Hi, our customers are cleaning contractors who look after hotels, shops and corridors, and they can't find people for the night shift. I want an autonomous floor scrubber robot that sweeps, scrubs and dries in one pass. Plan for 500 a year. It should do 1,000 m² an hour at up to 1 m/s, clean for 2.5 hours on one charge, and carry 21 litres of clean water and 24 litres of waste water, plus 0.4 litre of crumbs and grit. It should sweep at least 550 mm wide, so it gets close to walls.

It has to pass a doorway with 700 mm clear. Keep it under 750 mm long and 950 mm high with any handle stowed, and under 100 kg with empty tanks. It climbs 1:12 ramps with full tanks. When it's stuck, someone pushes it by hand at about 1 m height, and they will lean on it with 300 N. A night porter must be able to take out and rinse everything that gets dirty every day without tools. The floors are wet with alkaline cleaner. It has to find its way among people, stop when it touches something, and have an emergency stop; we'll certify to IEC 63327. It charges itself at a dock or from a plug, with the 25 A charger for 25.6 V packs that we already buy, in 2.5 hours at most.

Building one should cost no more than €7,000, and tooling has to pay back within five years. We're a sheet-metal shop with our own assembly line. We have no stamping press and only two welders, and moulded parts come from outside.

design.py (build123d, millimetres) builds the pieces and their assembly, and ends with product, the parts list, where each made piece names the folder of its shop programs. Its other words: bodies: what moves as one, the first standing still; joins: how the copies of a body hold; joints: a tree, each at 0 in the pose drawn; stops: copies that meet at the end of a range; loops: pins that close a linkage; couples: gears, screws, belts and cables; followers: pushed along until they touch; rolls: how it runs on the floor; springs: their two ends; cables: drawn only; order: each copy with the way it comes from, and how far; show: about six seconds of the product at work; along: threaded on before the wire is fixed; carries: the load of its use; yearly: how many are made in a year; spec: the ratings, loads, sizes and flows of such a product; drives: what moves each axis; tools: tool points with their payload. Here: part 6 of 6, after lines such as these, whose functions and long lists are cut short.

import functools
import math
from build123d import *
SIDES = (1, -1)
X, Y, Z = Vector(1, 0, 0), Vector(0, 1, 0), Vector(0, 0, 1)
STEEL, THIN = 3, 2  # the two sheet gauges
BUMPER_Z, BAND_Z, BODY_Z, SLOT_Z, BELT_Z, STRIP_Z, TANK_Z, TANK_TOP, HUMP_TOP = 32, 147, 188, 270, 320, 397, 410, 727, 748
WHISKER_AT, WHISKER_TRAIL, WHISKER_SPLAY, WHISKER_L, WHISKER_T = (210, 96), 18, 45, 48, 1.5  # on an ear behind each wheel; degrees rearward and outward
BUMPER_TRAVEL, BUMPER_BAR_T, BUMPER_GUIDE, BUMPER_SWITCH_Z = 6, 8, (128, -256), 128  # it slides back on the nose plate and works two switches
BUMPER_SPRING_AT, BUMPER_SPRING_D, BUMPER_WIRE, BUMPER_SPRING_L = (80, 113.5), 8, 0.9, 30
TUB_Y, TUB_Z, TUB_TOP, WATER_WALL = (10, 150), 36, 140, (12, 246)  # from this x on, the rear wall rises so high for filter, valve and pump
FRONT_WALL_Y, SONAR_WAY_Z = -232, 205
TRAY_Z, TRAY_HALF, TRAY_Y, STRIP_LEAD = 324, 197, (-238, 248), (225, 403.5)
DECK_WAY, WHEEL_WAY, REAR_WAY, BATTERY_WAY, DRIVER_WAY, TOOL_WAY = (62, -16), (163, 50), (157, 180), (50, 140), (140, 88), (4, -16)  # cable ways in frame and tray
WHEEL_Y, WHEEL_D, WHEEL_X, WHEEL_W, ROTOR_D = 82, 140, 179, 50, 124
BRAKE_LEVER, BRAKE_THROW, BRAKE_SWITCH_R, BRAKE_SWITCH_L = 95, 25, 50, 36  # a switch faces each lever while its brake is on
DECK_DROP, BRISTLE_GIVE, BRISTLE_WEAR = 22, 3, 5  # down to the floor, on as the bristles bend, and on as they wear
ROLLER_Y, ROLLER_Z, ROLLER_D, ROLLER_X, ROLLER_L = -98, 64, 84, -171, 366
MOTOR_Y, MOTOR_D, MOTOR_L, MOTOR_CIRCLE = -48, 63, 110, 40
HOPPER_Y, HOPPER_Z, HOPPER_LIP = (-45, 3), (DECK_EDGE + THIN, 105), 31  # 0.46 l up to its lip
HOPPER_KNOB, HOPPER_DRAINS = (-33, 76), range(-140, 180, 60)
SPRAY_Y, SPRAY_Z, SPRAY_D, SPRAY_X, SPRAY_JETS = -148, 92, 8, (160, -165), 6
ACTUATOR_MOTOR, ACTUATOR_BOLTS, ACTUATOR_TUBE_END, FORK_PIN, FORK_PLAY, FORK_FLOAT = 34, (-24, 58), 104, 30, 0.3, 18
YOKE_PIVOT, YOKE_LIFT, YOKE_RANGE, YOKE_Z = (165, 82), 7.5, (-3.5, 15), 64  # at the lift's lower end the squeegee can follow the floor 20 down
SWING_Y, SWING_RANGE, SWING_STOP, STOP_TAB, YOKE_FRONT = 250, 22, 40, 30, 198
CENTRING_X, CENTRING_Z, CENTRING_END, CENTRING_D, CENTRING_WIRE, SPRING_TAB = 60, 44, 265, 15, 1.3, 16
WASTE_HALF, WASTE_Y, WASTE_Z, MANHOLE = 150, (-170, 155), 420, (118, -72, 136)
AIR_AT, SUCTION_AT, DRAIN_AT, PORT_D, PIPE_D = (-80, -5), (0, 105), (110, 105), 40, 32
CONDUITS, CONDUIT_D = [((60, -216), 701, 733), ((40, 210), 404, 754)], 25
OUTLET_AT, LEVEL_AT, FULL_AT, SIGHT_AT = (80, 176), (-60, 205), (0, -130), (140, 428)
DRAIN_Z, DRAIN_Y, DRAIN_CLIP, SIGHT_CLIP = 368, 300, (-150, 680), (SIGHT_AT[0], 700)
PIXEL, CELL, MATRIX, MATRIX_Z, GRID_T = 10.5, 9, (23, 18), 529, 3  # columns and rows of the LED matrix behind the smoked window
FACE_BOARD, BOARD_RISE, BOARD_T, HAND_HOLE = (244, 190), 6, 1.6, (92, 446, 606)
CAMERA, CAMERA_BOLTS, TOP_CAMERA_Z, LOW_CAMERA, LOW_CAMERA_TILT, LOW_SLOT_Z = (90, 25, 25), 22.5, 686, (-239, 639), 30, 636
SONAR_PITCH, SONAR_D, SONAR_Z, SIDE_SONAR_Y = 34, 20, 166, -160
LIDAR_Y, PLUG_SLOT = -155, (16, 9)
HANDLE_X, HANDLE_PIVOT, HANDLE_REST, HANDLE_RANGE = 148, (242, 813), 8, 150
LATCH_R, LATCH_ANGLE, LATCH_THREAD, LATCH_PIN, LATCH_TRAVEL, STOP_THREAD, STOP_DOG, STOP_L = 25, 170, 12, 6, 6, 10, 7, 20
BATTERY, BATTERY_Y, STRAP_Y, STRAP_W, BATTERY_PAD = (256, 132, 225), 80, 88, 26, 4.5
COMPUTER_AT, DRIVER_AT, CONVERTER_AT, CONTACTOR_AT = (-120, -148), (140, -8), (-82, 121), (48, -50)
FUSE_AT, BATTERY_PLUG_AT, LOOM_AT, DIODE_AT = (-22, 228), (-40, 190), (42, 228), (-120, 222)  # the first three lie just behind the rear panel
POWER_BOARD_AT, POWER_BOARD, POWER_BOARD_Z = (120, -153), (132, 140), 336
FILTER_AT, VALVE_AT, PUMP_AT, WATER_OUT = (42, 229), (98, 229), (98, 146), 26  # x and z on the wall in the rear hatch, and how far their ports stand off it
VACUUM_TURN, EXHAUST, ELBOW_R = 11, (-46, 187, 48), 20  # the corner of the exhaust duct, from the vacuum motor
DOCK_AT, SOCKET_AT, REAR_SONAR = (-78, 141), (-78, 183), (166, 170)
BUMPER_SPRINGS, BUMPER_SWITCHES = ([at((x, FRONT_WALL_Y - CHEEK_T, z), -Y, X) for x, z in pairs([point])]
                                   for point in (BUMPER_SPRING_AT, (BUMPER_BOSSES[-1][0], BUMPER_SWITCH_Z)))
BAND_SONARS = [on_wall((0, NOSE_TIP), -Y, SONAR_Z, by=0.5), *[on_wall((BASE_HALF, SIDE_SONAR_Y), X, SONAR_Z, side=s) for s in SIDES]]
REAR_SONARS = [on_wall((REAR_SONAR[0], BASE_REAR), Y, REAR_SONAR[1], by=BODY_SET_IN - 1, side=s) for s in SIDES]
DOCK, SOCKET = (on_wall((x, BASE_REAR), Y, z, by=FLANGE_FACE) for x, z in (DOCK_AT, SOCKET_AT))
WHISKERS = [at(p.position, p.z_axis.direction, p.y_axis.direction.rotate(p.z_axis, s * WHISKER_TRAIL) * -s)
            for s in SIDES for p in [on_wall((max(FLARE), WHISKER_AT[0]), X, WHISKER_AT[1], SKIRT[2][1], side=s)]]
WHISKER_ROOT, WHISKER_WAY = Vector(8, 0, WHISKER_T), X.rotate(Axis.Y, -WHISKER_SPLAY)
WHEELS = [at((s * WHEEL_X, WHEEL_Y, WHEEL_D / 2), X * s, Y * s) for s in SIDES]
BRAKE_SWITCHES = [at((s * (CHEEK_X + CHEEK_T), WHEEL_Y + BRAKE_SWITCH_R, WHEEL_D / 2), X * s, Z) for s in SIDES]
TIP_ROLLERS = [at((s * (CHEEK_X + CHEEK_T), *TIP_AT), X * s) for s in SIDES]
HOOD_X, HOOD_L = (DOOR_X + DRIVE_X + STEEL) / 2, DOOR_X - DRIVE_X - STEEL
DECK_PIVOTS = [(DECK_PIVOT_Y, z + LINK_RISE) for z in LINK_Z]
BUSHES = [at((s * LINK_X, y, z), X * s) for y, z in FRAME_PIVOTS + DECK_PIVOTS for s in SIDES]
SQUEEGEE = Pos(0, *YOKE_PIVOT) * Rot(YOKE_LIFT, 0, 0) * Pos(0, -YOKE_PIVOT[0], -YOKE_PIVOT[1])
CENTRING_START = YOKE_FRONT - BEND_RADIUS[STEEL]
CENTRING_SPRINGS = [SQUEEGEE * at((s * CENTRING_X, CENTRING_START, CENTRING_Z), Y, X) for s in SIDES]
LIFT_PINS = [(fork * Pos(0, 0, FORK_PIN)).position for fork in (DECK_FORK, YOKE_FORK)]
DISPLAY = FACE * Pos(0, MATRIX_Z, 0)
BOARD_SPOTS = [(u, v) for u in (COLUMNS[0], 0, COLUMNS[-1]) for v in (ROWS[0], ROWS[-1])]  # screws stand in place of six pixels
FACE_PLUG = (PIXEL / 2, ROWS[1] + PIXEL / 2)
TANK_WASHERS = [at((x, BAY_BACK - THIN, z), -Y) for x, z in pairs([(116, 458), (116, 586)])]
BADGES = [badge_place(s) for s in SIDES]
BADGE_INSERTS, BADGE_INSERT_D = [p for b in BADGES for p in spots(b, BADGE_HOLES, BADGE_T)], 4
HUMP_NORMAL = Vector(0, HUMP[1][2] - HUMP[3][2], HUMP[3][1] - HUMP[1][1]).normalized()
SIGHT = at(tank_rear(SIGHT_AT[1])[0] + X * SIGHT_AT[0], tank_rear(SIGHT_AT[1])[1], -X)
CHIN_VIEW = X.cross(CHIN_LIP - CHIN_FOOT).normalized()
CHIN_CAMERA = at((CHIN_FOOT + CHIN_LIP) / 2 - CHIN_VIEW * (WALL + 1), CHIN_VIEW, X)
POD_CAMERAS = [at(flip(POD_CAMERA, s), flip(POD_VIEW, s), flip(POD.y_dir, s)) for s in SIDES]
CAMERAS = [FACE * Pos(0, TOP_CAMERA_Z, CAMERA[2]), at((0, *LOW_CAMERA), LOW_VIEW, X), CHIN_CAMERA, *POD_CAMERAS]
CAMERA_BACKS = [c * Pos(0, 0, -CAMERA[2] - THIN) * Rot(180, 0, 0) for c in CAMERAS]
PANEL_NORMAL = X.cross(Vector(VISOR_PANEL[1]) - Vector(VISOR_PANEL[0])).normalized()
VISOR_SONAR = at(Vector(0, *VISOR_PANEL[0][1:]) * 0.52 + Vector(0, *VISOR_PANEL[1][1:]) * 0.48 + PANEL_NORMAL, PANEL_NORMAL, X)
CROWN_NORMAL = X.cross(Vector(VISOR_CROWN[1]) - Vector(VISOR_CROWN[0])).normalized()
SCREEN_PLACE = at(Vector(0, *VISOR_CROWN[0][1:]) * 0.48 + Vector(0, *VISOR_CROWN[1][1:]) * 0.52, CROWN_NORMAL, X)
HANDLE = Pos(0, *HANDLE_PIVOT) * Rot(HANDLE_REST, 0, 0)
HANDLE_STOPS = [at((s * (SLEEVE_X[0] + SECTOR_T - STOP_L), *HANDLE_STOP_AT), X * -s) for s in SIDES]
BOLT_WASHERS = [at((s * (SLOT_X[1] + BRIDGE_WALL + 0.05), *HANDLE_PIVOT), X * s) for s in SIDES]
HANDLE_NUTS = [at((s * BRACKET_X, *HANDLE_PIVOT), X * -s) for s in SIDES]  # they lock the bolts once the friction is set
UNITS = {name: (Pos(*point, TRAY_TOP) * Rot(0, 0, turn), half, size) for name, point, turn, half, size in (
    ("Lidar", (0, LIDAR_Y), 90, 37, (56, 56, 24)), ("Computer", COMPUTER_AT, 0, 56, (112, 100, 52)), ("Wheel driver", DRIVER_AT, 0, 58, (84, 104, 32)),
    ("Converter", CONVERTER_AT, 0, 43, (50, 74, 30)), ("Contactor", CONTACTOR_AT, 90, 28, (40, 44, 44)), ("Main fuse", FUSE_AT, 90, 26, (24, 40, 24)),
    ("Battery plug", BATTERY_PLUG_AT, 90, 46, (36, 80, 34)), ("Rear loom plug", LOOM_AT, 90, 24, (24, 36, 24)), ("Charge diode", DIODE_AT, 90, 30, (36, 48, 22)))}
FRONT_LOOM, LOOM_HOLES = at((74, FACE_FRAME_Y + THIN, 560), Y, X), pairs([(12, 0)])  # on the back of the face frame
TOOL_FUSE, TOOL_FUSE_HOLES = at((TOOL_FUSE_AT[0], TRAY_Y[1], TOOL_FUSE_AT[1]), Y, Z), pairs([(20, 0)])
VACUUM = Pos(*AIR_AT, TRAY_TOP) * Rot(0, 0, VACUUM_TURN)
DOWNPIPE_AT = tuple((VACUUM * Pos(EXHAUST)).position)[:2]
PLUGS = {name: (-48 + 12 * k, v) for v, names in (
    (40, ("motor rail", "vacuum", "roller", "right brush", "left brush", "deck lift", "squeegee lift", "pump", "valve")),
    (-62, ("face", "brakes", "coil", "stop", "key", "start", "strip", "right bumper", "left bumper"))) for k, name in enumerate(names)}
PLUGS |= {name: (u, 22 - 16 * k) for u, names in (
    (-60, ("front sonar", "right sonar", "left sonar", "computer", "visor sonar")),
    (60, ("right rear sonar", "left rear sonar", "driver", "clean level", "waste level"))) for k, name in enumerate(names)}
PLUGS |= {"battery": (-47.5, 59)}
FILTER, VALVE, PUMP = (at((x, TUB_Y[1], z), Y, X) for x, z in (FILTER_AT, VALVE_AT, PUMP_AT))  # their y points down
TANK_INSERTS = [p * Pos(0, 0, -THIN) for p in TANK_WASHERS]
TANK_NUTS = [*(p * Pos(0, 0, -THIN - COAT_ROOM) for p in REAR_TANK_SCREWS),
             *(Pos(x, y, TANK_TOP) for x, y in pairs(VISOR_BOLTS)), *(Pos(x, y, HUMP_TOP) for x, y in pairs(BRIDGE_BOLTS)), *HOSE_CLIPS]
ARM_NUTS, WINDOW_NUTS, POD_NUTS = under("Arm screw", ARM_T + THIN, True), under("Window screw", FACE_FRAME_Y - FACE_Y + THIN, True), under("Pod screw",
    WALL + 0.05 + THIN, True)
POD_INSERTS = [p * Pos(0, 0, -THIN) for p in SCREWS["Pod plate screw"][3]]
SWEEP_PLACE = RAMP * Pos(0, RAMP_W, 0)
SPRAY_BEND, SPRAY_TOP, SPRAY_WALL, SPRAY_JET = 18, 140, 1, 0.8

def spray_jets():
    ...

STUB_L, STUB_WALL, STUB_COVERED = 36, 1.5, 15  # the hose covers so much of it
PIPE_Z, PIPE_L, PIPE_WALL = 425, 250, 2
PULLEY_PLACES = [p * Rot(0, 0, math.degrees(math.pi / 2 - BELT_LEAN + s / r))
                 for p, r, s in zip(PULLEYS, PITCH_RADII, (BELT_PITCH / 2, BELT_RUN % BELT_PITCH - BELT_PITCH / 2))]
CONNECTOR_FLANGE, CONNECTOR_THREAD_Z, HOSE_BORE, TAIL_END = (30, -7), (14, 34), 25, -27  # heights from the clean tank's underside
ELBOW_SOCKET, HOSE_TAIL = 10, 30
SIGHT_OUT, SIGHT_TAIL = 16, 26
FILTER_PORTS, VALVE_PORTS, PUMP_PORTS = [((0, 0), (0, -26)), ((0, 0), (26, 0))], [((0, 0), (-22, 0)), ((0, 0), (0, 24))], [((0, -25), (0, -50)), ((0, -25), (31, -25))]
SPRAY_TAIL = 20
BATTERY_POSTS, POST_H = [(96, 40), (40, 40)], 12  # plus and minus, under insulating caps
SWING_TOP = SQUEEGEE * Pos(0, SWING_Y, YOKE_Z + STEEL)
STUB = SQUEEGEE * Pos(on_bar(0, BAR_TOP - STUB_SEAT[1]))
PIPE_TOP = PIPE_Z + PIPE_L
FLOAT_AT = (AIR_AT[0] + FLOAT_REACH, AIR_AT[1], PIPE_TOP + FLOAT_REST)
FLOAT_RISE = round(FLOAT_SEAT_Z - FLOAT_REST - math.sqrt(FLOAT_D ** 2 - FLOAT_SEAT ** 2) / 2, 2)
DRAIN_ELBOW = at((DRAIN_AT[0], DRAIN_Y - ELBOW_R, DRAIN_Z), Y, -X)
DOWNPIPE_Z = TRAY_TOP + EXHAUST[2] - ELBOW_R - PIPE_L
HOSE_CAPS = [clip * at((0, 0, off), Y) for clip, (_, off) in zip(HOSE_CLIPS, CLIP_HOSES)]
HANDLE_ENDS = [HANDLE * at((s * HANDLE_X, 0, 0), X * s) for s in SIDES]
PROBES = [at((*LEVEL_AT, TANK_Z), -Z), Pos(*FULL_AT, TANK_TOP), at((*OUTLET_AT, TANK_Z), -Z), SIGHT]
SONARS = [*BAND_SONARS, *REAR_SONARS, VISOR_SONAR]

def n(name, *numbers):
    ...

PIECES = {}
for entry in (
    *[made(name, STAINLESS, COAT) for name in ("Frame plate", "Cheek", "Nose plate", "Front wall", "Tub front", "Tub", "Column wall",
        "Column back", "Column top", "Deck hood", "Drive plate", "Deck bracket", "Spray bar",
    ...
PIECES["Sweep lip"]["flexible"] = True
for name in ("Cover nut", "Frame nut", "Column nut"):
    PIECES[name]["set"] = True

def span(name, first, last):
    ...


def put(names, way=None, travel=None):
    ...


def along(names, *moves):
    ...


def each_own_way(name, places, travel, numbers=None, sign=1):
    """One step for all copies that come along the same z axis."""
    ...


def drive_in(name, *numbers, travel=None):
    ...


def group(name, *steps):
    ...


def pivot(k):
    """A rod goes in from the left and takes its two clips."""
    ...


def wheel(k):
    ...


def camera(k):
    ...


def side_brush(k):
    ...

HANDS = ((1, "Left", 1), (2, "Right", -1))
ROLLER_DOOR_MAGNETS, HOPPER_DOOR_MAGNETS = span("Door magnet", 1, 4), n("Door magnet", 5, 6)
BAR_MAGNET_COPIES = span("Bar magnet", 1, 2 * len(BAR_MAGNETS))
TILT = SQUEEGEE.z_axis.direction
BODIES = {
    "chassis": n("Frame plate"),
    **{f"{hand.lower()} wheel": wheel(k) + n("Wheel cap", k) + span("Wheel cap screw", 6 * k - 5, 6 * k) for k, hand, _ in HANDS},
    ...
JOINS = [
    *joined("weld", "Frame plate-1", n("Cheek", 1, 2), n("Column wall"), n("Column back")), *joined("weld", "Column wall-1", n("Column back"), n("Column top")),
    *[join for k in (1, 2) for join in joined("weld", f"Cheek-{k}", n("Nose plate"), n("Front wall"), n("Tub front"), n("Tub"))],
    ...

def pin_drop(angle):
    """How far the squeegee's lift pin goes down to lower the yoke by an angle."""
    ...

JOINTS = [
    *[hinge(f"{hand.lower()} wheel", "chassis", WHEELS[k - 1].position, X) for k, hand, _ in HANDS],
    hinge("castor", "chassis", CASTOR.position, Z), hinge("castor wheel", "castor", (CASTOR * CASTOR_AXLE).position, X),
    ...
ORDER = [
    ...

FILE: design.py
    put(["Dock block-1", *n("Dock contact", 1, 2)], DOCK.z_axis.direction, 30), put("Charger socket-1", SOCKET.z_axis.direction, 30), *drive_in("Rear screw"),
    group("spindle", put("Roller shaft-1"), *[put([f"Bearing inner ring-{k}", f"Bearing outer ring-{k}"], -X, 50) for k in (2, 1)]),
    group("bearing unit", put("Bearing housing-1"), put("Shaft seal-1", -X, 30), put("@spindle", -X, 55), put("Drive pin-1", Y, 45)),
    group("deck", put("Deck hood-1"), put(span("Clinch nut", 1, 4), Z, 8), put("Drive plate-1", -X, 20),
          put(["Deck ramp-1", "Deflector-1"], X, HOOD_L + 10), put("Door plate-1", X, 20),
          put([*n("Deck bracket", 1, 2), "Deck fork-1"], Z, 90), put("Spray bar-1", -Y, 50), along("Spray bar plug-1", -X * 7, -Y * 40),
          put("Spray connector-1", Z, 20),
          put("Sweep lip-1", SWEEP_PLACE.y_axis.direction, 20),
          along("@bearing unit", X * 30, -Z * 80), drive_in("Housing screw"), along(["Roller motor-1", "Roller motor armature-1"], X * 30, Z * 90),
          drive_in("Motor screw"),
          *[step for k, size in enumerate(("Large", "Small"))
            for step in (put(f"{size} pulley-1", -X, 30), put(f"{size} pulley screw-1", PULLEY_PLACES[k].x_axis.direction, 14))],
          {"put": ["Belt-1"], "in_place": "wound"}, put("Belt guard-1", -X, 30), drive_in("Guard screw")),
    put("@deck", -Z, 220), *pivot(4), *pivot(5), put("Lift pin-1", X, 280),
    group("carrier", put("Carrier-1"), put("Thrust disc-1", TILT, 20)),
    group("squeegee arm", put("Yoke-1"), put("Squeegee fork-1", TILT, 40), each_own_way("Bush", [*BUSHES, SWING_TOP], 10, (5, 6, 11)),
          put("@carrier", -TILT, 30), put("Swing bolt-1", TILT, 30), put("Swing nut-1", -TILT, 15), put(n("Centring spring", 1, 2), -TILT, 20)),
    along("@squeegee arm", -Z * 24, Y * 25, -Z * 120), *pivot(3), put("Lift pin-2", -X, 200),
    *each_own_way("Brake switch", BRAKE_SWITCHES, 80), *drive_in("Brake switch screw", travel=80),
    *[put([f"Wheel stator-{k}", f"Brake lever-{k}", *wheel(k)], X * s, 100) for k, _, s in HANDS],
    *drive_in("Axle bolt"), *drive_in("Axle set screw"), *each_own_way("Wheel cap", WHEELS, 20), *drive_in("Wheel cap screw"),
    *each_own_way("Anti-tip roller", TIP_ROLLERS, 30), *each_own_way("Anti-tip bolt", TIP_ROLLERS, 40), *each_own_way("Anti-tip nut", TIP_ROLLERS, 12, sign=-1),
    group("strap", put("Battery strap-1"), put("Battery pad-1", -Z, 10)), put("@strap", Z, 70), *drive_in("Strap screw"),
    group("lower body", put("Lower body-1"), each_own_way("Sonar", SONARS, 20, (4, 5), -1), each_own_way("Whisker terminal", WHISKERS, 20), drive_in("Whisker screw"),
          each_own_way("Whisker nut", WHISKERS, 14, sign=-1)), put("@lower body", Z, 260), *drive_in("Body screw"),
    group("band", put("Sensor band-1"), each_own_way("Sonar", SONARS, 20, (1, 2, 3), -1)), put("@band", -Y, 300), *drive_in("Band screw"),
    put(n("Spring guide", 1, 2), -Y, 70), put(n("Bumper spring", 1, 2), -Y, 70),
    *[put([f"Bumper switch-{k}", f"Switch plunger-{k}"], -Y, 70) for k in (1, 2)], *drive_in("Switch screw", travel=70),
    group("bumper", put("Bumper-1"), put("Bumper bar-1", -Z, 100), drive_in("Bumper screw")), put("@bumper", -Y, 160),
    put(n("Bumper washer", 1, 2), -Z, 110), put(n("Bumper bolt", 1, 2), -Z, 130),
    *[step for k, hand, _ in HANDS for step in (
        group(f"{hand} brush arm", put(f"Brush arm-{k}"), put([f"Brush motor-{k}", f"Brush motor shaft-{k}"], Z, 30),
              drive_in("Gear motor screw", 3 * k - 2, 3 * k - 1, 3 * k),
              put(f"Side brush driver-{k}", -Z, 20), drive_in("Brush set screw", k, travel=80), put(side_brush(k), -Z, 20)),
        put(f"@{hand} brush arm", -Z, 130), *drive_in("Arm screw", 2 * k - 1, 2 * k))],
    put("Waist cover-1", Z, 20),
    group("tray", put("Tray-1"), put(span("Tank stool", 1, 3), Z, 90),
          put([*span("Power board standoff", 1, 4), "Hose grommet-1", *span("Tray grommet", 1, 3), "Pipe grommet-2"], -Z, 16),
          put([*n("Cover nut", 11, 12), *span("Frame nut", 3, 6)], Y, 16), put("Tool fuse-1", Y, 30), drive_in("Tool fuse screw")),
    put("@tray", Z, 90), *drive_in("Tray screw"), *drive_in("Belt screw"),
    *[step for k, hand, s in HANDS for step in (group(f"{hand} corner", put(f"{hand} lower cap-1"), put(f"Slot post-{k}", Z, 10),
        put(f"{hand} upper cap-1", Z, 10)), put(f"@{hand} corner", (s, -1, 0), 90))],
    *drive_in("Cap screw"), *drive_in("Cap side screw"),
    group("vacuum", put(["Vacuum motor-1", "Vacuum fan-1"]), put("Exhaust pipe-1", VACUUM.y_axis.direction, 30), put("Elbow-1", VACUUM.y_axis.direction, 20),
          put("Standpipe-3", -Z, 20), put("Inlet foam-1", Z, 20)),
    put([f"{name}-1" for name in UNITS], Z, 140), put("@vacuum", Z, 320), *drive_in("Unit screw"),
    put("Power board-1", Z, 90), *drive_in("Power board screw"), put("Light strip-1", -Y, 500),
    group("face frame", put("Face frame-1"), put(span("Clinch nut", 5, 8), Y, 6), put("Front loom plug-1", Y, 40), drive_in("Loom screw"),
          [along(f"Face standoff-{k}", Y * 14, X * -math.copysign(30, u), Y * 40) for k, (u, _) in enumerate(BOARD_SPOTS, 1)],
          *[put(camera(k), CAMERAS[k - 1].z_axis.direction, 30) for k in (1, 2)], drive_in("Camera screw", 1, 2, 3, 4)),
    put("@face frame", Z, 100), *drive_in("Face frame screw", travel=100),
    group("drain", put("Drain socket-1"), put("Drain pipe-1", Y, 20), put("Drain elbow-1", Y, 20)),
    *[group(f"{name} port", put(f"{name} connector-1"), put(f"Standpipe seal-{k}", Z, 10)) for k, name in enumerate(("Air", "Hose"), 1)],
    group("clean tank", put("Clean tank-1"), each_own_way("Tank nut", TANK_NUTS, 20), each_own_way("Tank insert", TANK_INSERTS, 70),
          put(["Front conduit-1", "Rear conduit-1"], Z, 360), put("Filler neck-1", Z, 20), put("Filler cap-1", Z, 20),
          *[put(name, -Z, 40) for name in ("@Air port", "@Hose port", "@drain")],
          each_own_way("Tank grommet", PROBES, 12, (1, 3, 4)), put("Sight elbow-1", SIGHT.z_axis.direction, 20), put(["Tank outlet-1", "Level sensor-1"], -Z, 110),
          put(["Drain hose clip-1", "Sight hose clip-1"], HUMP_NORMAL, 20), drive_in("Tank screw", 7, 8, travel=60),
          put(["Drain hose cap-1", "Sight hose cap-1"], HOSE_CAPS[0].z_axis.direction, 36)),
    put("@clean tank", Z, 320), *each_own_way("Tank washer", TANK_WASHERS, 50), *drive_in("Tank screw", 1, 2, 3, 4, travel=50),
    *each_own_way("Badge disc", BADGES, 40), *each_own_way("Badge insert", BADGE_INSERTS, 40),
    *each_own_way("Badge ring", BADGES, 40), *drive_in("Badge screw"),
    group("waste tank", put("Waste tank-1"), put("Manhole collar-1", Z, 50), put("Tank grommet-2", Z, 12), put("Level sensor-2", Z, 110), put(n("Tank pad", 1, 2), -Z, 10)),
    put(span("Port seal", 1, 3), Z, 340), put("@waste tank", Z, 340), put(n("Connector nut", 1, 2), Z, 330),
    along("Drain outlet-1", Z * 34, Vector(-40, -6), Z * 310), put("Rim seal-1", Z, 10),
    group("float pipe", put("Standpipe-1"), put(["Float cage-1", "Float ball-1"], Z, 200)), put("@float pipe", Z, 330),
    group("suction pipe", put("Standpipe-2"), put("Suction elbow-1", Z, 20)), put("@suction pipe", Z, 330),
    group("lid", put("Lid-1"), put("Lid gasket-1", -Z, 25)), put("@lid", Z, 40),
    group("drop camera", put("Chin bracket-1"), put(camera(3), CHIN_VIEW, 30), drive_in("Camera screw", 5, 6)),
    group("visor base", put("Visor base-1"), put("@drop camera", Z, 50), drive_in("Camera mount screw", 1, 2)), put("@visor base", Z, 40),
    group("visor top", put("Visor top-1"), put("Sonar-6", -PANEL_NORMAL, 20), put("Touch screen-1", CROWN_NORMAL, 20)), put("@visor top", Z, 60),
    *drive_in("Visor screw"),
    group("bridge plate", put("Bridge plate-1"), put(n("Tower bracket", 1, 2), Z, 20), put(n("Stay", 1, 2), -Z, 20), put(n("Stay foot", 1, 2), -Y, 20)),
    along("@bridge plate", Y * 9, Z * 6.5, Y * 170), *drive_in("Stay screw", travel=80),
    group("bridge", put("Bridge-1"), each_own_way("Pod insert", POD_INSERTS, 10), put(["Stop button-1", "Stop button head-1"], Z, 70),
          put(["Key switch-1", "Start button-1"], Z, 70), put(span("Panel nut", 1, 3), -Z, 50)),
    put("@bridge", Z, 90), *drive_in("Bridge screw"),
    group("handle", put("Handle-1"), put(n("Handle collar", 1, 2), HANDLE.y_axis.direction, 80),
          each_own_way("Handle sleeve", HANDLE_ENDS, 45), each_own_way("Handle sector", HANDLE_ENDS, 10, sign=-1),
          put(n("Handle plug", 1, 2), HANDLE.y_axis.direction, 12)),
    put("@handle", Z, 80),
    put(span("Friction washer", 1, 4), Z, 40), *each_own_way("Handle washer", BOLT_WASHERS, 25), *drive_in("Handle bolt"),
    *each_own_way("Handle nut", HANDLE_NUTS, 12), *each_own_way("Handle stop", HANDLE_STOPS, 30),
    put(["Latch-1", "Latch pin-1"], -X, 30),
    *[step for k, hand, s in HANDS for step in (
        group(f"{hand} pod plate", put(f"{hand} pod plate-1"), put(n("Clinch nut", 7 + 2 * k, 8 + 2 * k), POD_NUTS[2 * k - 1].z_axis.direction, 6)),
        put(f"@{hand} pod plate", X * s, 20), *drive_in("Pod plate screw", 3 * k - 2, 3 * k - 1, 3 * k, travel=40),
        group(f"{hand} camera", put(camera(3 + k)), put(f"Camera plate-{k}", CAMERA_BACKS[2 + k].z_axis.direction, 10),
              drive_in("Camera screw", 5 + 2 * k, 6 + 2 * k)),
        group(f"{hand} pod", put(f"{hand} camera pod-1"), put(f"@{hand} camera", CAMERA_BACKS[2 + k].z_axis.direction, 60),
              drive_in("Camera mount screw", 1 + 2 * k, 2 + 2 * k)),
        put(f"@{hand} pod", POD_CAMERAS[k - 1].z_axis.direction, 60), *drive_in("Pod screw", 2 * k - 1, 2 * k))],
    # the leads of visor and bridge are plugged in, and the hoses pushed on, through the face frame and the rear opening; then both are closed
    put("Face board-1", -Y, 50), put("Pixel grid-1", -Y, 50), *drive_in("Face board screw", travel=50), put("Face window-1", -Y, 50),
    *drive_in("Window screw"),
    along("Rear panel-1", Y * 12, Z * 70, Y * 90), *drive_in("Tank screw", 5, 6), *drive_in("Rear plate screw", travel=90),
    put("Battery-1", -Z, 290), along("Battery floor-1", Y * 4, -Z * 40), *drive_in("Battery floor screw"), *drive_in("Battery screw"),
    put(["Roller core-1", "Roller bristles-1"], X, ROLLER_L + 120),
    group("roller door", put("Idler stub-1"), put(["Bearing inner ring-3", "Bearing outer ring-3"], -X, 12), put("Idler hub-1", -X, 14),
          put("Roller door-1", X, 10), put([*ROLLER_DOOR_MAGNETS, *n("Door dowel", 1, 2)], X, 12),
          put("Knob-1", X, 10), drive_in("Roller knob screw")), put("@roller door", X, 120),
    group("hopper", put("Hopper door-1"), put(HOPPER_DOOR_MAGNETS, X, 10), put("Hopper-1", -X, 10), put("Knob-2", X, 10), drive_in("Hopper knob screw"),
          along("Hopper nut-1", -X * 12, Z * 40)), put("@hopper", X, ROLLER_L + 120),
    group("squeegee", put("Squeegee bar-1"), put([*n("Bar pin", 1, 2), *BAR_MAGNET_COPIES, "Suction stub-1"], TILT, 20),
          put(n("End pad", 1, 2), -TILT, 10), put("Rear blade-1", -TILT, 40), put("Front blade-1", -TILT, 40),
          put(["Rear blade strap-1", "Front blade strap-1"], -TILT, 40), drive_in("Blade screw"), put(n("Guide roller", 1, 2), TILT, 20),
          put(n("Guide bolt", 1, 2), TILT, 60), put(n("Support plate", 1, 2), TILT, 20), drive_in("Support screw"),
          *[put([f"Support fork-{k}", f"Support wheel-{k}"], -TILT, 40) for k in (1, 2)], put(n("Support nut", 1, 2), TILT, 20)),
    along("@squeegee", -TILT * 25, SQUEEGEE.y_axis.direction * 120),
]


def run(d, *stations, finish="black rubber", bend=3.3):
    """A cable along corners, each rounded to so many diameters. A body's name among them holds for the points after it."""
    body, points = "chassis", []
    for station in stations:
        if isinstance(station, str):
            body = station
        else:
            points.append((body, Vector(station)))
    ways = [(b - a).normalized() for (_, a), (_, b) in zip(points, points[1:])]
    through = [(*points[0], ways[0])]
    for (body, p), a, b in zip(points[1:], ways, ways[1:]):
        reach = bend * d * math.tan(math.radians(a.get_angle(b)) / 2)
        through += [(body, p - a * reach, a), (body, p + b * reach, b)]
    through.append((*points[-1], ways[-1]))
    return {"d": d, "finish": finish, "through": [[body, [round(v, 1) for v in p], [round(v, 3) for v in way]] for body, p, way in through]}


def plug(name, z=392):
    """The last two corners of a cable that comes down on a plug of the power board."""
    x, y = POWER_BOARD_AT[0] + PLUGS[name][0], POWER_BOARD_AT[1] + PLUGS[name][1]
    return (x, y, z), (x, y, POWER_BOARD_Z + BOARD_T + 1)


def riser(way, u, v, *levels):
    """Corners above each other in a cable way, so far off its middle."""
    return [(way[0] + u, way[1] + v, z) for z in levels]


def point(place, *local):
    return (place * Pos(*local)).position


def hand_way(way, side):
    return side * way[0], way[1]


def suction_hose():
    """It lies in a bow to the left, which it gives up as the squeegee drops and swings; from the rear hatch on it hangs free"""
    end = STUB_L - STUB_COVERED
    hose = run(32, (*SUCTION_AT, TANK_Z + TAIL_END + 9), (*SUCTION_AT, 326), (-8, 166, 281), (5, 195, 250), (51, 258, 216), (16, 298, 150),
               "squeegee", point(STUB, 0, 0, end + 30), point(STUB, 0, 0, end), bend=3.2)
    del hose["through"][-5:-1]
    return hose


DRAIN_END, SIGHT_END = point(DRAIN_ELBOW, ELBOW_R + 2, 0, ELBOW_R), point(SIGHT, 0, 10, SIGHT_OUT)
FRONT_PIPE, REAR_PIPE, RED, HOSE = CONDUITS[0][0], CONDUITS[1][0], "red plastic", "#8d9398 plastic"
BATTERY_TOP = TUB_Z + STEEL + BATTERY[2]
POSTS = [(x, BATTERY_Y + y, BATTERY_TOP + POST_H) for x, y in BATTERY_POSTS]
(PLUG_X, PLUG_Y), (FUSE_X, FUSE_Y), (LOOM_X, LOOM_Y), (CONVERTER_X, CONVERTER_Y) = BATTERY_PLUG_AT, FUSE_AT, LOOM_AT, CONVERTER_AT
FRONT_X, _, FRONT_Z = FRONT_LOOM.position


def port(place, ports, k, back=9):
    """Where a hose ends on a tail of filter, valve or pump."""
    start, end = (Vector(*p, WATER_OUT) for p in ports[k])
    return point(place, *(end - (end - start).normalized() * back))


# Rails
#   battery 25.6 V, 50 Ah, 100 A peak -> battery plug -> fuse block: 60 A to the contactor, 10 mm2; 10 A to the converter and the "battery" plug
#     of the power board, 1.5 mm2 in a keyed 23 A plug. Minus goes to the wheel driver's terminal, and from there to power board and converter
#   motor rail 25.6 V, behind the contactor -> wheel driver (30 A peak) and the two tool fuses at the rear, 10 mm2: 15 A to the vacuum motor and
#     20 A to the "motor rail" plug of the power board, 2.5 mm2 each. The minus of both returns to the wheel driver's terminal
#   12 V 5 A from the converter -> computer; its USB ports feed the five cameras, the lidar and the touch screen (5 V, 14 W)
#   5 V 3 A from the converter -> face board, 0.6 A with all pixels lit
#   5 V 3 A from the power board -> its controller, six sonars and two level probes
#   charging, 25 A, 6 mm2: the plus of the dock and the plus of the socket go each to its own input of the charge diode -> 30 A fuse -> battery, so
#     that each is dead unless its own charger feeds it. Their minus poles are linked and return to the battery plug's minus, as the diode's ground does
# Drivers and inputs, each on the plug or cable of its name
#   wheel motors with encoders and brakes: wheel driver, 15 A peak each, one hybrid cable a wheel; it limits the acceleration to 0.8 m/s2.
#     The brakes close without power; a lever at each wheel opens them for pushing. The cable unplugs at the motor
#   vacuum motor, 10 A: its own electronics drive it and limit its current; the power board gives it its speed
#   roller motor, 8 A and 24 A peak: MOSFET and shunt behind the 20 A fuse; the controller cuts it off after half a second over 14 A
#   side brushes, 0.5 A and 1.7 A peak: resettable fuse, MOSFET and shunt each; cut off after half a second over 1 A
#   pump 0.5 A, valve 0.2 A: resettable fuse and MOSFET each; light strip 0.3 A: MOSFET behind the 3 A fuse
#   deck and squeegee actuators 1 A: resettable fuse and an H-bridge that limits to 2 A each; their end switches are inside them
#   stop button (two contacts in series), key switch and the two brake switches: in the contactor's coil circuit, so each cuts every drive and shuts
#     the valve. With a brake lever down, or a lead broken, the robot can't drive
#   the key's second contact: on-off input of the battery, which switches everything off
#   two bumper switches in series: a knock or a broken lead opens them, and the controller stops the wheels
#   start button, sonars and level probes: inputs of the power board, which talks to computer and wheel driver over a serial line each
# The leads of visor and bridge end at the two loom plugs, so that the tanks lift off. The rear one uses 11 of its 12 poles: stop 2, key 4, start 2,
# clean level 3. The battery's leads lie in a loop, which lets it down. Each hose end has a clip
CABLES = [
    run(7, POSTS[0], (*POSTS[0][:2], 306), (114, -2, 306), (62, -2, 306), *riser(BATTERY_WAY, 7, 6, 302, 350), (57, PLUG_Y + 8, 350), (PLUG_X + 40, PLUG_Y + 8, 350),
        finish=RED),
    run(7, POSTS[1], (*POSTS[1][:2], 314), (18, 4, 314), (80, 4, 314), *riser(BATTERY_WAY, -3, -6, 302, 352), (47, PLUG_Y - 8, 350), (PLUG_X + 40, PLUG_Y - 8, 350)),
    run(3, (70, 120, BATTERY_TOP), (70, 120, 296), (74, 0, 296), (100, 0, 296), *riser(BATTERY_WAY, 10, -6, 296, 340), (60, PLUG_Y, 340), (PLUG_X + 40, PLUG_Y, 340)),
    run(7, (PLUG_X - 32, PLUG_Y + 8, 361), (PLUG_X - 32, PLUG_Y + 8, 386), (FUSE_X - 10, FUSE_Y, 386), (FUSE_X - 10, FUSE_Y, 359), finish=RED),
    run(7, (PLUG_X - 22, PLUG_Y - 8, 361), (PLUG_X - 22, PLUG_Y - 8, 386), (-30, 68, 386), (112, 30, 386), (112, 30, 359)),
    run(7, (FUSE_X + 10, FUSE_Y, 359), (FUSE_X + 10, FUSE_Y, 394), (37, 160, 394), (37, -30, 394), (37, CONTACTOR_AT[1], 379), finish=RED),
    run(7, (59, CONTACTOR_AT[1], 380), (112, -44, 388), (112, -44, 359), finish=RED),
    run(7, (59, CONTACTOR_AT[1] + 4, 376), (62, 40, 376), (-40, 80, 376), (-88, 165, 376), (-104, 226, 365), point(TOOL_FUSE, 4, 4, 0), finish=RED),
    run(5, point(TOOL_FUSE, 3, -5, 0), (-113, 222, 366), (-97, 165, 368), (-46, 73, 368), (76, 46, 368), (80, -60, 368), *plug("motor rail", 368), finish=RED),
    run(5, (112, 18, 359), (112, 18, 396), (POWER_BOARD_AT[0] + PLUGS["motor rail"][0], -40, 396), *plug("motor rail", 396)),
    run(5, point(TOOL_FUSE, -5, 3, 0), (-106, 232, 356), (-90, 200, 356), (-84, 170, 362), (-112, 78, 362), (-102, 33, 350), finish=RED),
    run(5, (-37, -14, 350), (-10, -20, 350), (24, 12, 370), (112, 6, 380), (112, 6, 359)),
    run(5, (106, 30, 359), (106, 30, 378), (20, 62, 378), (-30, 76, 364), (CONVERTER_X + 25, CONVERTER_Y - 20, 346)),
    run(4, (FUSE_X + 16, FUSE_Y, 351), (FUSE_X + 16, FUSE_Y, 372), (29, 165, 372), (29, 0, 385), (20, -45, 385), *plug("battery", 385), finish=RED),
    run(3, (26, CONTACTOR_AT[1], 360), (12, -52, 360), (30, -180, 378), *plug("coil", 378)),
    run(5, (FUSE_X, FUSE_Y - 6, 351), (FUSE_X, FUSE_Y - 6, 372), (-24, 164, 372), (-36, CONVERTER_Y + 20, 346), (CONVERTER_X + 25, CONVERTER_Y + 20, 346),
        finish=RED),
    run(5, (CONVERTER_X - 25, CONVERTER_Y - 14, 340), (-180, CONVERTER_Y - 14, 340), (-180, -66, 344), (-165, -98, 344)),
    run(7, point(DOCK, -9, 0, -6), (-36, 234, DOCK_AT[1] - 14), (-30, 168, 160), (-30, 168, 292), *riser(BATTERY_WAY, -7, 8, 292, 398), (-30, 174, 398),
        (*DIODE_AT, 394), (*DIODE_AT, 349), finish=RED),
    run(6, point(SOCKET, -5, -7.5, -6), (-62, 240, 158), (-26, 236, 152), (-23, 160, 176), (-23, 160, 284), *riser(BATTERY_WAY, -11, -1, 284, 391), (-30, 168, 391),
        (DIODE_AT[0] + 12, DIODE_AT[1] - 10, 387), (DIODE_AT[0] + 12, DIODE_AT[1] - 10, 349), finish=RED),
    run(6, point(SOCKET, 5, -7.5, -6), point(DOCK, 5, 7.5, -6)),
    run(6, point(DOCK, 0, -9, -6), (-62, 238, 120), (-28, 226, 120), (-31, 159, 150), (-31, 159, 300), *riser(BATTERY_WAY, 1, 12, 300, 382),
        (PLUG_X - 12, PLUG_Y - 8, 384), (PLUG_X - 12, PLUG_Y - 8, 361)),
    run(3, (DIODE_AT[0] + 24, DIODE_AT[1] - 12, 344), (-84, 210, 344), (-84, 210, 378), (PLUG_X - 32, PLUG_Y - 8, 378), (PLUG_X - 32, PLUG_Y - 8, 361)),
    run(6, (DIODE_AT[0] + 24, FUSE_Y + 4, 340), (FUSE_X - 20, FUSE_Y + 4, 340), finish=RED),
    run(4, (-64, -162, 365), (30, -162, 365), *plug("computer", 365)),
    run(4, (170, -60, 345), (186, -76, 368), *plug("driver", 368)),
    run(7, (146, 44, 345), *riser(DRIVER_WAY, 3, 1, 345, 296), *riser(WHEEL_WAY, 8.5, 0, 296, 104), (171.7, 74, 78)),
    run(7, (132, 44, 345), *riser(DRIVER_WAY, -8, 8, 345, 298), (-140, 108, 298), *riser(hand_way(WHEEL_WAY, -1), -8.5, 0, 298, 104), (-171.7, 74, 78)),
    *[run(3, point(BRAKE_SWITCHES[k - 1], 6, 0, 9), (s * 147, WHEEL_Y + BRAKE_SWITCH_R, 200), *riser(hand_way(WHEEL_WAY, s), s * -6, 4, 240, 296 + 7 * k),
          *([(-140, 116, 310)] if s < 0 else []), *riser(DRIVER_WAY, 14 - 6 * k, -6 - 3 * k, 296 + 7 * k, 372 + 4 * k), (150, -190, 372 + 4 * k), *plug("brakes", 372 + 4 * k))
      for k, _, s in HANDS],
    run(3, (-46, -33, 345), (-18, -76, 345), (40, -80, 368), *plug("vacuum", 368)),
    run(6, "deck", (-67, MOTOR_Y, 160), (-40, MOTOR_Y, 160), "chassis", *riser(hand_way(DECK_WAY, -1), 6, 6, 215, 296), *riser(TOOL_WAY, -8, 6, 296, 398),
        *plug("roller", 398)),
    *[run(4, "deck", (s * 227, -213, 123), (s * 214, -204, 135), (s * 178, -200, 135), "chassis", (s * 178, -196, 238), (s * 178, -90, 240),
          (s * 100, -70, 238), *riser(hand_way(DECK_WAY, s), s * 7, -5, 238, 286),
          *riser(TOOL_WAY, s * 8, -5, 286, 392), *plug(f"{hand.lower()} brush")) for _, hand, s in HANDS],
    run(4, (ACTUATOR_MOTOR, -38, 200), (40, -12, 200), *riser(DECK_WAY, -6, 6, 235, 304), *riser(TOOL_WAY, 8, 5, 304, 396), *plug("deck lift", 396)),
    run(4, (-51, 200, 205), (-51, 182, 205), (-34, 186, 245), (-34, 186, 308), (-30, 40, 308), *riser(TOOL_WAY, 0, 12, 308, 402), *plug("squeegee lift", 402)),
    run(4, point(PUMP, 18, 30, WATER_OUT), (126, 182, 118), (125, 200, 150), (116, 200, 282), *riser(DRIVER_WAY, -6, -8, 290, 388), *plug("pump", 388)),
    run(3, point(VALVE, 0, -11, 48), (VALVE_AT[0], 198, 280), *riser(DRIVER_WAY, 12, 6, 284, 384), *plug("valve", 384)),
    run(3, point(BAND_SONARS[0], 0, 0, -17), (0, -254, SONAR_Z), (0, -254, SONAR_WAY_Z), (0, -214, SONAR_WAY_Z), (-50, -90, 244),
        *riser(hand_way(DECK_WAY, -1), 4, -8, 244, 278), *riser(TOOL_WAY, -3, -13, 278, 390), *plug("front sonar", 390)),
    *[run(3, point(BAND_SONARS[k], 0, 0, -17), (s * 170, SIDE_SONAR_Y - 4, SONAR_Z), (s * 150, -130, 222), (s * 110, -110, 226),
          *riser(hand_way(DECK_WAY, s), s * 6, 5, 226, 292), *riser(TOOL_WAY, s * 2 + 2, -4, 292, 395),
          *plug(f"{hand.lower()} sonar", 395)) for k, hand, s in HANDS],
    *[run(3, point(REAR_SONARS[k - 1], 0, 0, -17), (s * 166, 204, REAR_SONAR[1]), *way, (130, 112 + 4 * k, 288), *riser(DRIVER_WAY, 8 - 6 * k, 12, 300, 378 + 6 * k),
          *plug(f"{hand.lower()} rear sonar", 378 + 6 * k))
      for (k, hand, s), way in zip(HANDS, (riser(REAR_WAY, 6, 8, 240, 288), [(-124, 196, 172), (-96, 176, 200), (-38, 172, 240), (-38, 172, 286)]))],

    *[run(3, point(BUMPER_SWITCHES[k - 1], 0, 6, 4), (s * 110, -241, 150), (s * 16, -248, SONAR_WAY_Z - 2), (s * 3, -242, SONAR_WAY_Z - 2), (s * 3, -214, SONAR_WAY_Z - 2),
          (s * 70, -90, 250), *riser(hand_way(DECK_WAY, s), s * -2, -10 + 20 * (s < 0), 250, 282), *riser(TOOL_WAY, s * 13, 2, 282, 404), (70, -170, 404),
          *plug(f"{hand.lower()} bumper", 404)) for k, hand, s in HANDS],
    run(4, (-28, LIDAR_Y, 343), (-64, LIDAR_Y, 343)),
    run(3, (LEVEL_AT[0], LEVEL_AT[1], TANK_Z - 12), (*LEVEL_AT, 376), (-30, 214, 376), (LOOM_X - 12, LOOM_Y - 4, 376), (LOOM_X - 12, LOOM_Y - 4, 351)),
    run(3, (LOOM_X + 12, LOOM_Y - 12, 333), (LOOM_X + 12, 198, 333), (184, 170, 340), (190, -140, 376), *plug("clean level", 376)),
    run(3, (TRAY_HALF, *STRIP_LEAD), (178, *STRIP_LEAD), (182, -170, 402), *plug("strip", 402)),
    run(3, point(DISPLAY, FACE_PLUG[0] + 3, FACE_PLUG[1], -4), (FACE_PLUG[0] + 3, -207, MATRIX_Z + FACE_PLUG[1]), (20, -208, 396), *plug("face", 392)),
    run(5, (CONVERTER_X - 25, CONVERTER_Y - 4, 348), (-188, CONVERTER_Y - 4, 348), (-188, -222, 364), (-10, -214, 372),
        (FACE_PLUG[0] - 2, -204, MATRIX_Z + FACE_PLUG[1]), point(DISPLAY, FACE_PLUG[0] - 2, FACE_PLUG[1], -4), finish=RED),
    run(4, point(CAMERAS[0], 0, 0, -CAMERA[2]), (0, -210, TOP_CAMERA_Z), (-60, -208, 676), (-84, -208, 420), (-84, -188, 398), (-84, -188, 379)),
    run(4, point(CAMERAS[1], 0, 0, -CAMERA[2]), point(CAMERAS[1], 0, 0, -CAMERA[2] - 14), (-56, -204, 654), (-74, -210, 420), (-76, -188, 398), (-76, -188, 379)),
    # from the visor to the front loom plug, and on from there
    *[run(d, *start, *riser(FRONT_PIPE, u, v, z, 640), (FRONT_X + 2 * u, -216, FRONT_Z + 40), (FRONT_X + 2 * u, -216, FRONT_Z + 15)) for d, start, u, v, z in (
        (4, [point(CHIN_CAMERA, 0, 0, -CAMERA[2]), point(CHIN_CAMERA, 0, 0, -CAMERA[2] - 16)], 4, -4, 782), (5, [point(SCREEN_PLACE, 40, 0, -10), (48, -186, 780)], -4, 3, 766),
        (3, [point(VISOR_SONAR, 17, 0, -17), (22, -228, 780)], -3, -5, 778), (3, [(*FULL_AT, TANK_TOP + 12), (*FULL_AT, 760)], 4, 4, 760))],
    *[run(d, (FRONT_X + u, -216, FRONT_Z - 15), (FRONT_X + u, -216, z), *end) for d, u, z, end in (
        (4, -12, 392, [(-40, -214, 386), (-64, -192, 370)]), (5, -4, 398, [(-40, -206, 394), (-64, -184, 372)]), (3, 4, 398, plug("visor sonar", 384)),
        (3, 12, 400, plug("waste level", 396)))],
    # from the bridge to the rear loom plug, and on from there
    *[run(d, *start, *riser(REAR_PIPE, u, v, z, 390), (LOOM_X + 2 * u, LOOM_Y + v / 2, 368), (LOOM_X + 2 * u, LOOM_Y + v / 2, 351)) for d, start, u, v, z in (
        (4, [(7, 231, 775)], 0, 5, 775), (5, [(-38, 220, 775)], -5, -1, 775), (3, [(-73, 254, 775), (30, 256, 775)], 5, 2, 775),
        *((4, [point(CAMERAS[2 + k], 0, 0, -CAMERA[2]), (s * 168, 246, 768), (s * 100, 256, 768), *([(-60, 203, 766)] if s < 0 else [])], s * 3, -5, 770)
          for k, _, s in HANDS))],
    *[run(d, (LOOM_X + u, LOOM_Y - 12, 338), (LOOM_X + u, 204 - u / 2, 338), (186 + u / 4, 184, 342), (186 + u / 4, 60, z), (186 + u / 4, -180, z), *plug(name, z))
      for d, name, u, z in ((4, "stop", 6, 382), (3, "key", 0, 388), (3, "start", -6, 371))],
    run(3, (LOOM_X - 18, LOOM_Y - 8, 340), (10, LOOM_Y - 10, 340), (10, PLUG_Y + 14, 368), (PLUG_X - 10, PLUG_Y, 374), (PLUG_X - 10, PLUG_Y, 361)),
    *[run(4, (LOOM_X - 18, LOOM_Y + 3 * k, 344), (6, LOOM_Y + 3 * k, 344), (4, 240, 378), (-188, 236, 390 - 6 * k), (-188, -66, 390 - 6 * k), (-160 + 8 * k, -98, 368))
      for k in (1, 2)],
    # hoses: clean water to filter, valve, pump and spray bar; suction; the two drains
    run(10, (*OUTLET_AT, TANK_Z - 14), (*OUTLET_AT, 312), (FILTER_AT[0], OUTLET_AT[1], 274), port(FILTER, FILTER_PORTS, 0), finish=HOSE),
    run(10, port(FILTER, FILTER_PORTS, 1), port(VALVE, VALVE_PORTS, 0), finish=HOSE),
    run(10, port(VALVE, VALVE_PORTS, 1), port(PUMP, PUMP_PORTS, 0), finish=HOSE),
    run(10, port(PUMP, PUMP_PORTS, 1), (164, 176, 171), (152, 100, 190), (156, -40, 229), (160, -100, 229), "deck", (SPRAY_X[0], SPRAY_Y, 196),
        (SPRAY_X[0], SPRAY_Y, SPRAY_TOP + SPRAY_TAIL), finish=HOSE),
    suction_hose(),
    run(32, DRAIN_END, (DRAIN_CLIP[0], DRAIN_Y, DRAIN_Z), (DRAIN_CLIP[0], DRAIN_Y, 520), point(HOSE_CAPS[0], 0, 0, -58), point(HOSE_CAPS[0], 0, 0, -22)),
    run(14, SIGHT_END, point(HOSE_CAPS[1], 0, 0, -90), point(HOSE_CAPS[1], 0, 0, -24), finish="clear"),
    # the whiskers: two ends of wire rope that brush loose things away from the squeegee's tips
    *[run(WHISKER_T, *(point(p, *(WHISKER_ROOT + WHISKER_WAY * reach)) for reach in (3, WHISKER_L)), finish="stainless steel") for p in WHISKERS],
]

product = {
    "name": "Autonomous floor scrubber",
    "yearly": 500,
    "pieces": PIECES,
    "bodies": BODIES,
    "joins": JOINS,
    "joints": JOINTS,
    "loops": [{"between": ["upper link", "deck"], "at": [0, *DECK_PIVOTS[1]], "axis": [1, 0, 0]},
              {"between": ["deck", "deck lift"], "type": "slot", "at": list(LIFT_PINS[0]), "axis": [1, 0, 0], "along": [0, 1, 0]}],
    "couples": [{"follows": "roller", "drive": "roller motor", "between": ["Large pulley-1", "Small pulley-1"], "belt": "Belt-1"}],
    "springs": [{"copy": f"Centring spring-{k}", "from": ["squeegee arm", list(p.position)],
                 "to": ["squeegee", list(point(p, 0, 0, CENTRING_END - CENTRING_START))]} for k, p in enumerate(CENTRING_SPRINGS, 1)]
    + [{"copy": f"Bumper spring-{k}", "from": ["chassis", list(p.position)], "to": ["bumper", list(point(p, 0, 0, BUMPER_SPRING_L))]}
       for k, p in enumerate(BUMPER_SPRINGS, 1)],
    "followers": [{"joint": "squeegee arm", "between": ["Squeegee fork-1", "Lift pin-2"], "toward": 1},  # by its weight
                  *[{"joint": f"{hand.lower()} bumper switch", "between": [f"Switch plunger-{k}", "Bumper-1"], "toward": -1} for k, hand, _ in HANDS]],
    "stops": [{"joint": "handle", "at": angle, "between": ["Handle sector-1", "Handle stop-1"]} for angle in (0, HANDLE_RANGE)]
    + [{"joint": "squeegee", "at": s * SWING_RANGE, "between": ["Carrier-1", "Yoke-1"]}
       for s in SIDES] + [{"joint": "hopper", "at": 0, "between": ["Hopper door-1", "Door plate-1"]}]
    + [{"joint": "bumper", "at": way, "between": ["Bumper bolt-1", "Nose plate-1"]} for way in (0, BUMPER_TRAVEL)],
    "rolls": {"along": [0, -1, 0], "wheels": [["left wheel", "Tyre-1"], ["right wheel", "Tyre-2"], ["castor wheel", "Castor wheel-1"]]},
    "drives": [
        *[{"joint": f"{hand.lower()} wheel", "by": [f"Wheel stator-{k}", f"Wheel rotor-{k}"], "rated": 5, "peak": 10, "speed": 820, "brake": True}
          for k, hand, _ in HANDS],
        *[{"joint": name, "by": [f"Actuator-{k}", f"Actuator rod-{k}"], "rated": 300, "peak": 300, "speed": 12, "brake": True}
          for k, name in ((1, "deck lift"), (2, "squeegee lift"))],
        *[{"joint": f"{hand.lower()} brush", "by": [f"Brush motor-{k}", f"Brush motor shaft-{k}"], "rated": 0.35, "peak": 1.2, "speed": 600}
          for k, hand, _ in HANDS],
        {"joint": "roller motor", "by": ["Roller motor-1", "Roller motor armature-1"], "rated": 0.6, "peak": 1.8, "speed": 14400},
        {"joint": "vacuum fan", "by": ["Vacuum motor-1", "Vacuum fan-1"], "rated": 0.12, "peak": 0.2, "speed": 108000}],
    "tools": [{"on": "Waste tank-1", "at": [0, sum(WASTE_Y) / 2, (WASTE_Z + TANK_TOP) / 2], "payload_kg": 24},
              {"on": "Hopper-1", "at": [0, sum(HOPPER_Y) / 2, HOPPER_KNOB[1]], "payload_kg": 0.5}],
    "carries": [{"on": ["Clean tank-1"], "newtons": 240}],
    "cables": CABLES,
    "order": ORDER,
    "show": [
        {"light": True, "seconds": 0.4},
        {"move": {"deck lift": DECK_DROP, "squeegee lift": pin_drop(YOKE_LIFT)}, "seconds": 1},
        {"move": {"roll": 450, "roller motor": 3240, "left brush": 720, "right brush": 720, "vacuum fan": 3600, "squeegee": 12}, "seconds": 2.6,
         "steady": True},
        {"move": {"deck lift": 0, "squeegee lift": 0, "squeegee": 0}, "seconds": 0.8},
        {"move": {"latch": LATCH_TRAVEL}, "seconds": 0.2}, {"move": {"handle": HANDLE_RANGE}, "seconds": 1.1}, {"move": {"latch": 0}, "seconds": 0.2}],
    "spec": {"size": [635, None, 825], "grams": 85500, "volts": 25.6, "watts": 480, "run_hours": 2.5, "flows": [
        {"of": "water", "bar": 1, "in": [SPRAY_X[0], SPRAY_Y, SPRAY_TOP - 2], "out": list(spray_jets()[-1].position - Y * 0.5), "bore": 0.6},
        {"of": "water", "bar": 0.03, "in": [*DRAIN_AT, PIPE_Z], "out": list(DRAIN_END - X * (HOSE_TAIL - 4)), "bore": 20},
        {"of": "air", "bar": 0.1, "in": [*FLOAT_AT[:2], PIPE_TOP], "out": [*DOWNPIPE_AT, DOWNPIPE_Z + 2], "open": {"float": 0}, "shut": {"float": FLOAT_RISE},
         "bore": 10}]},
}
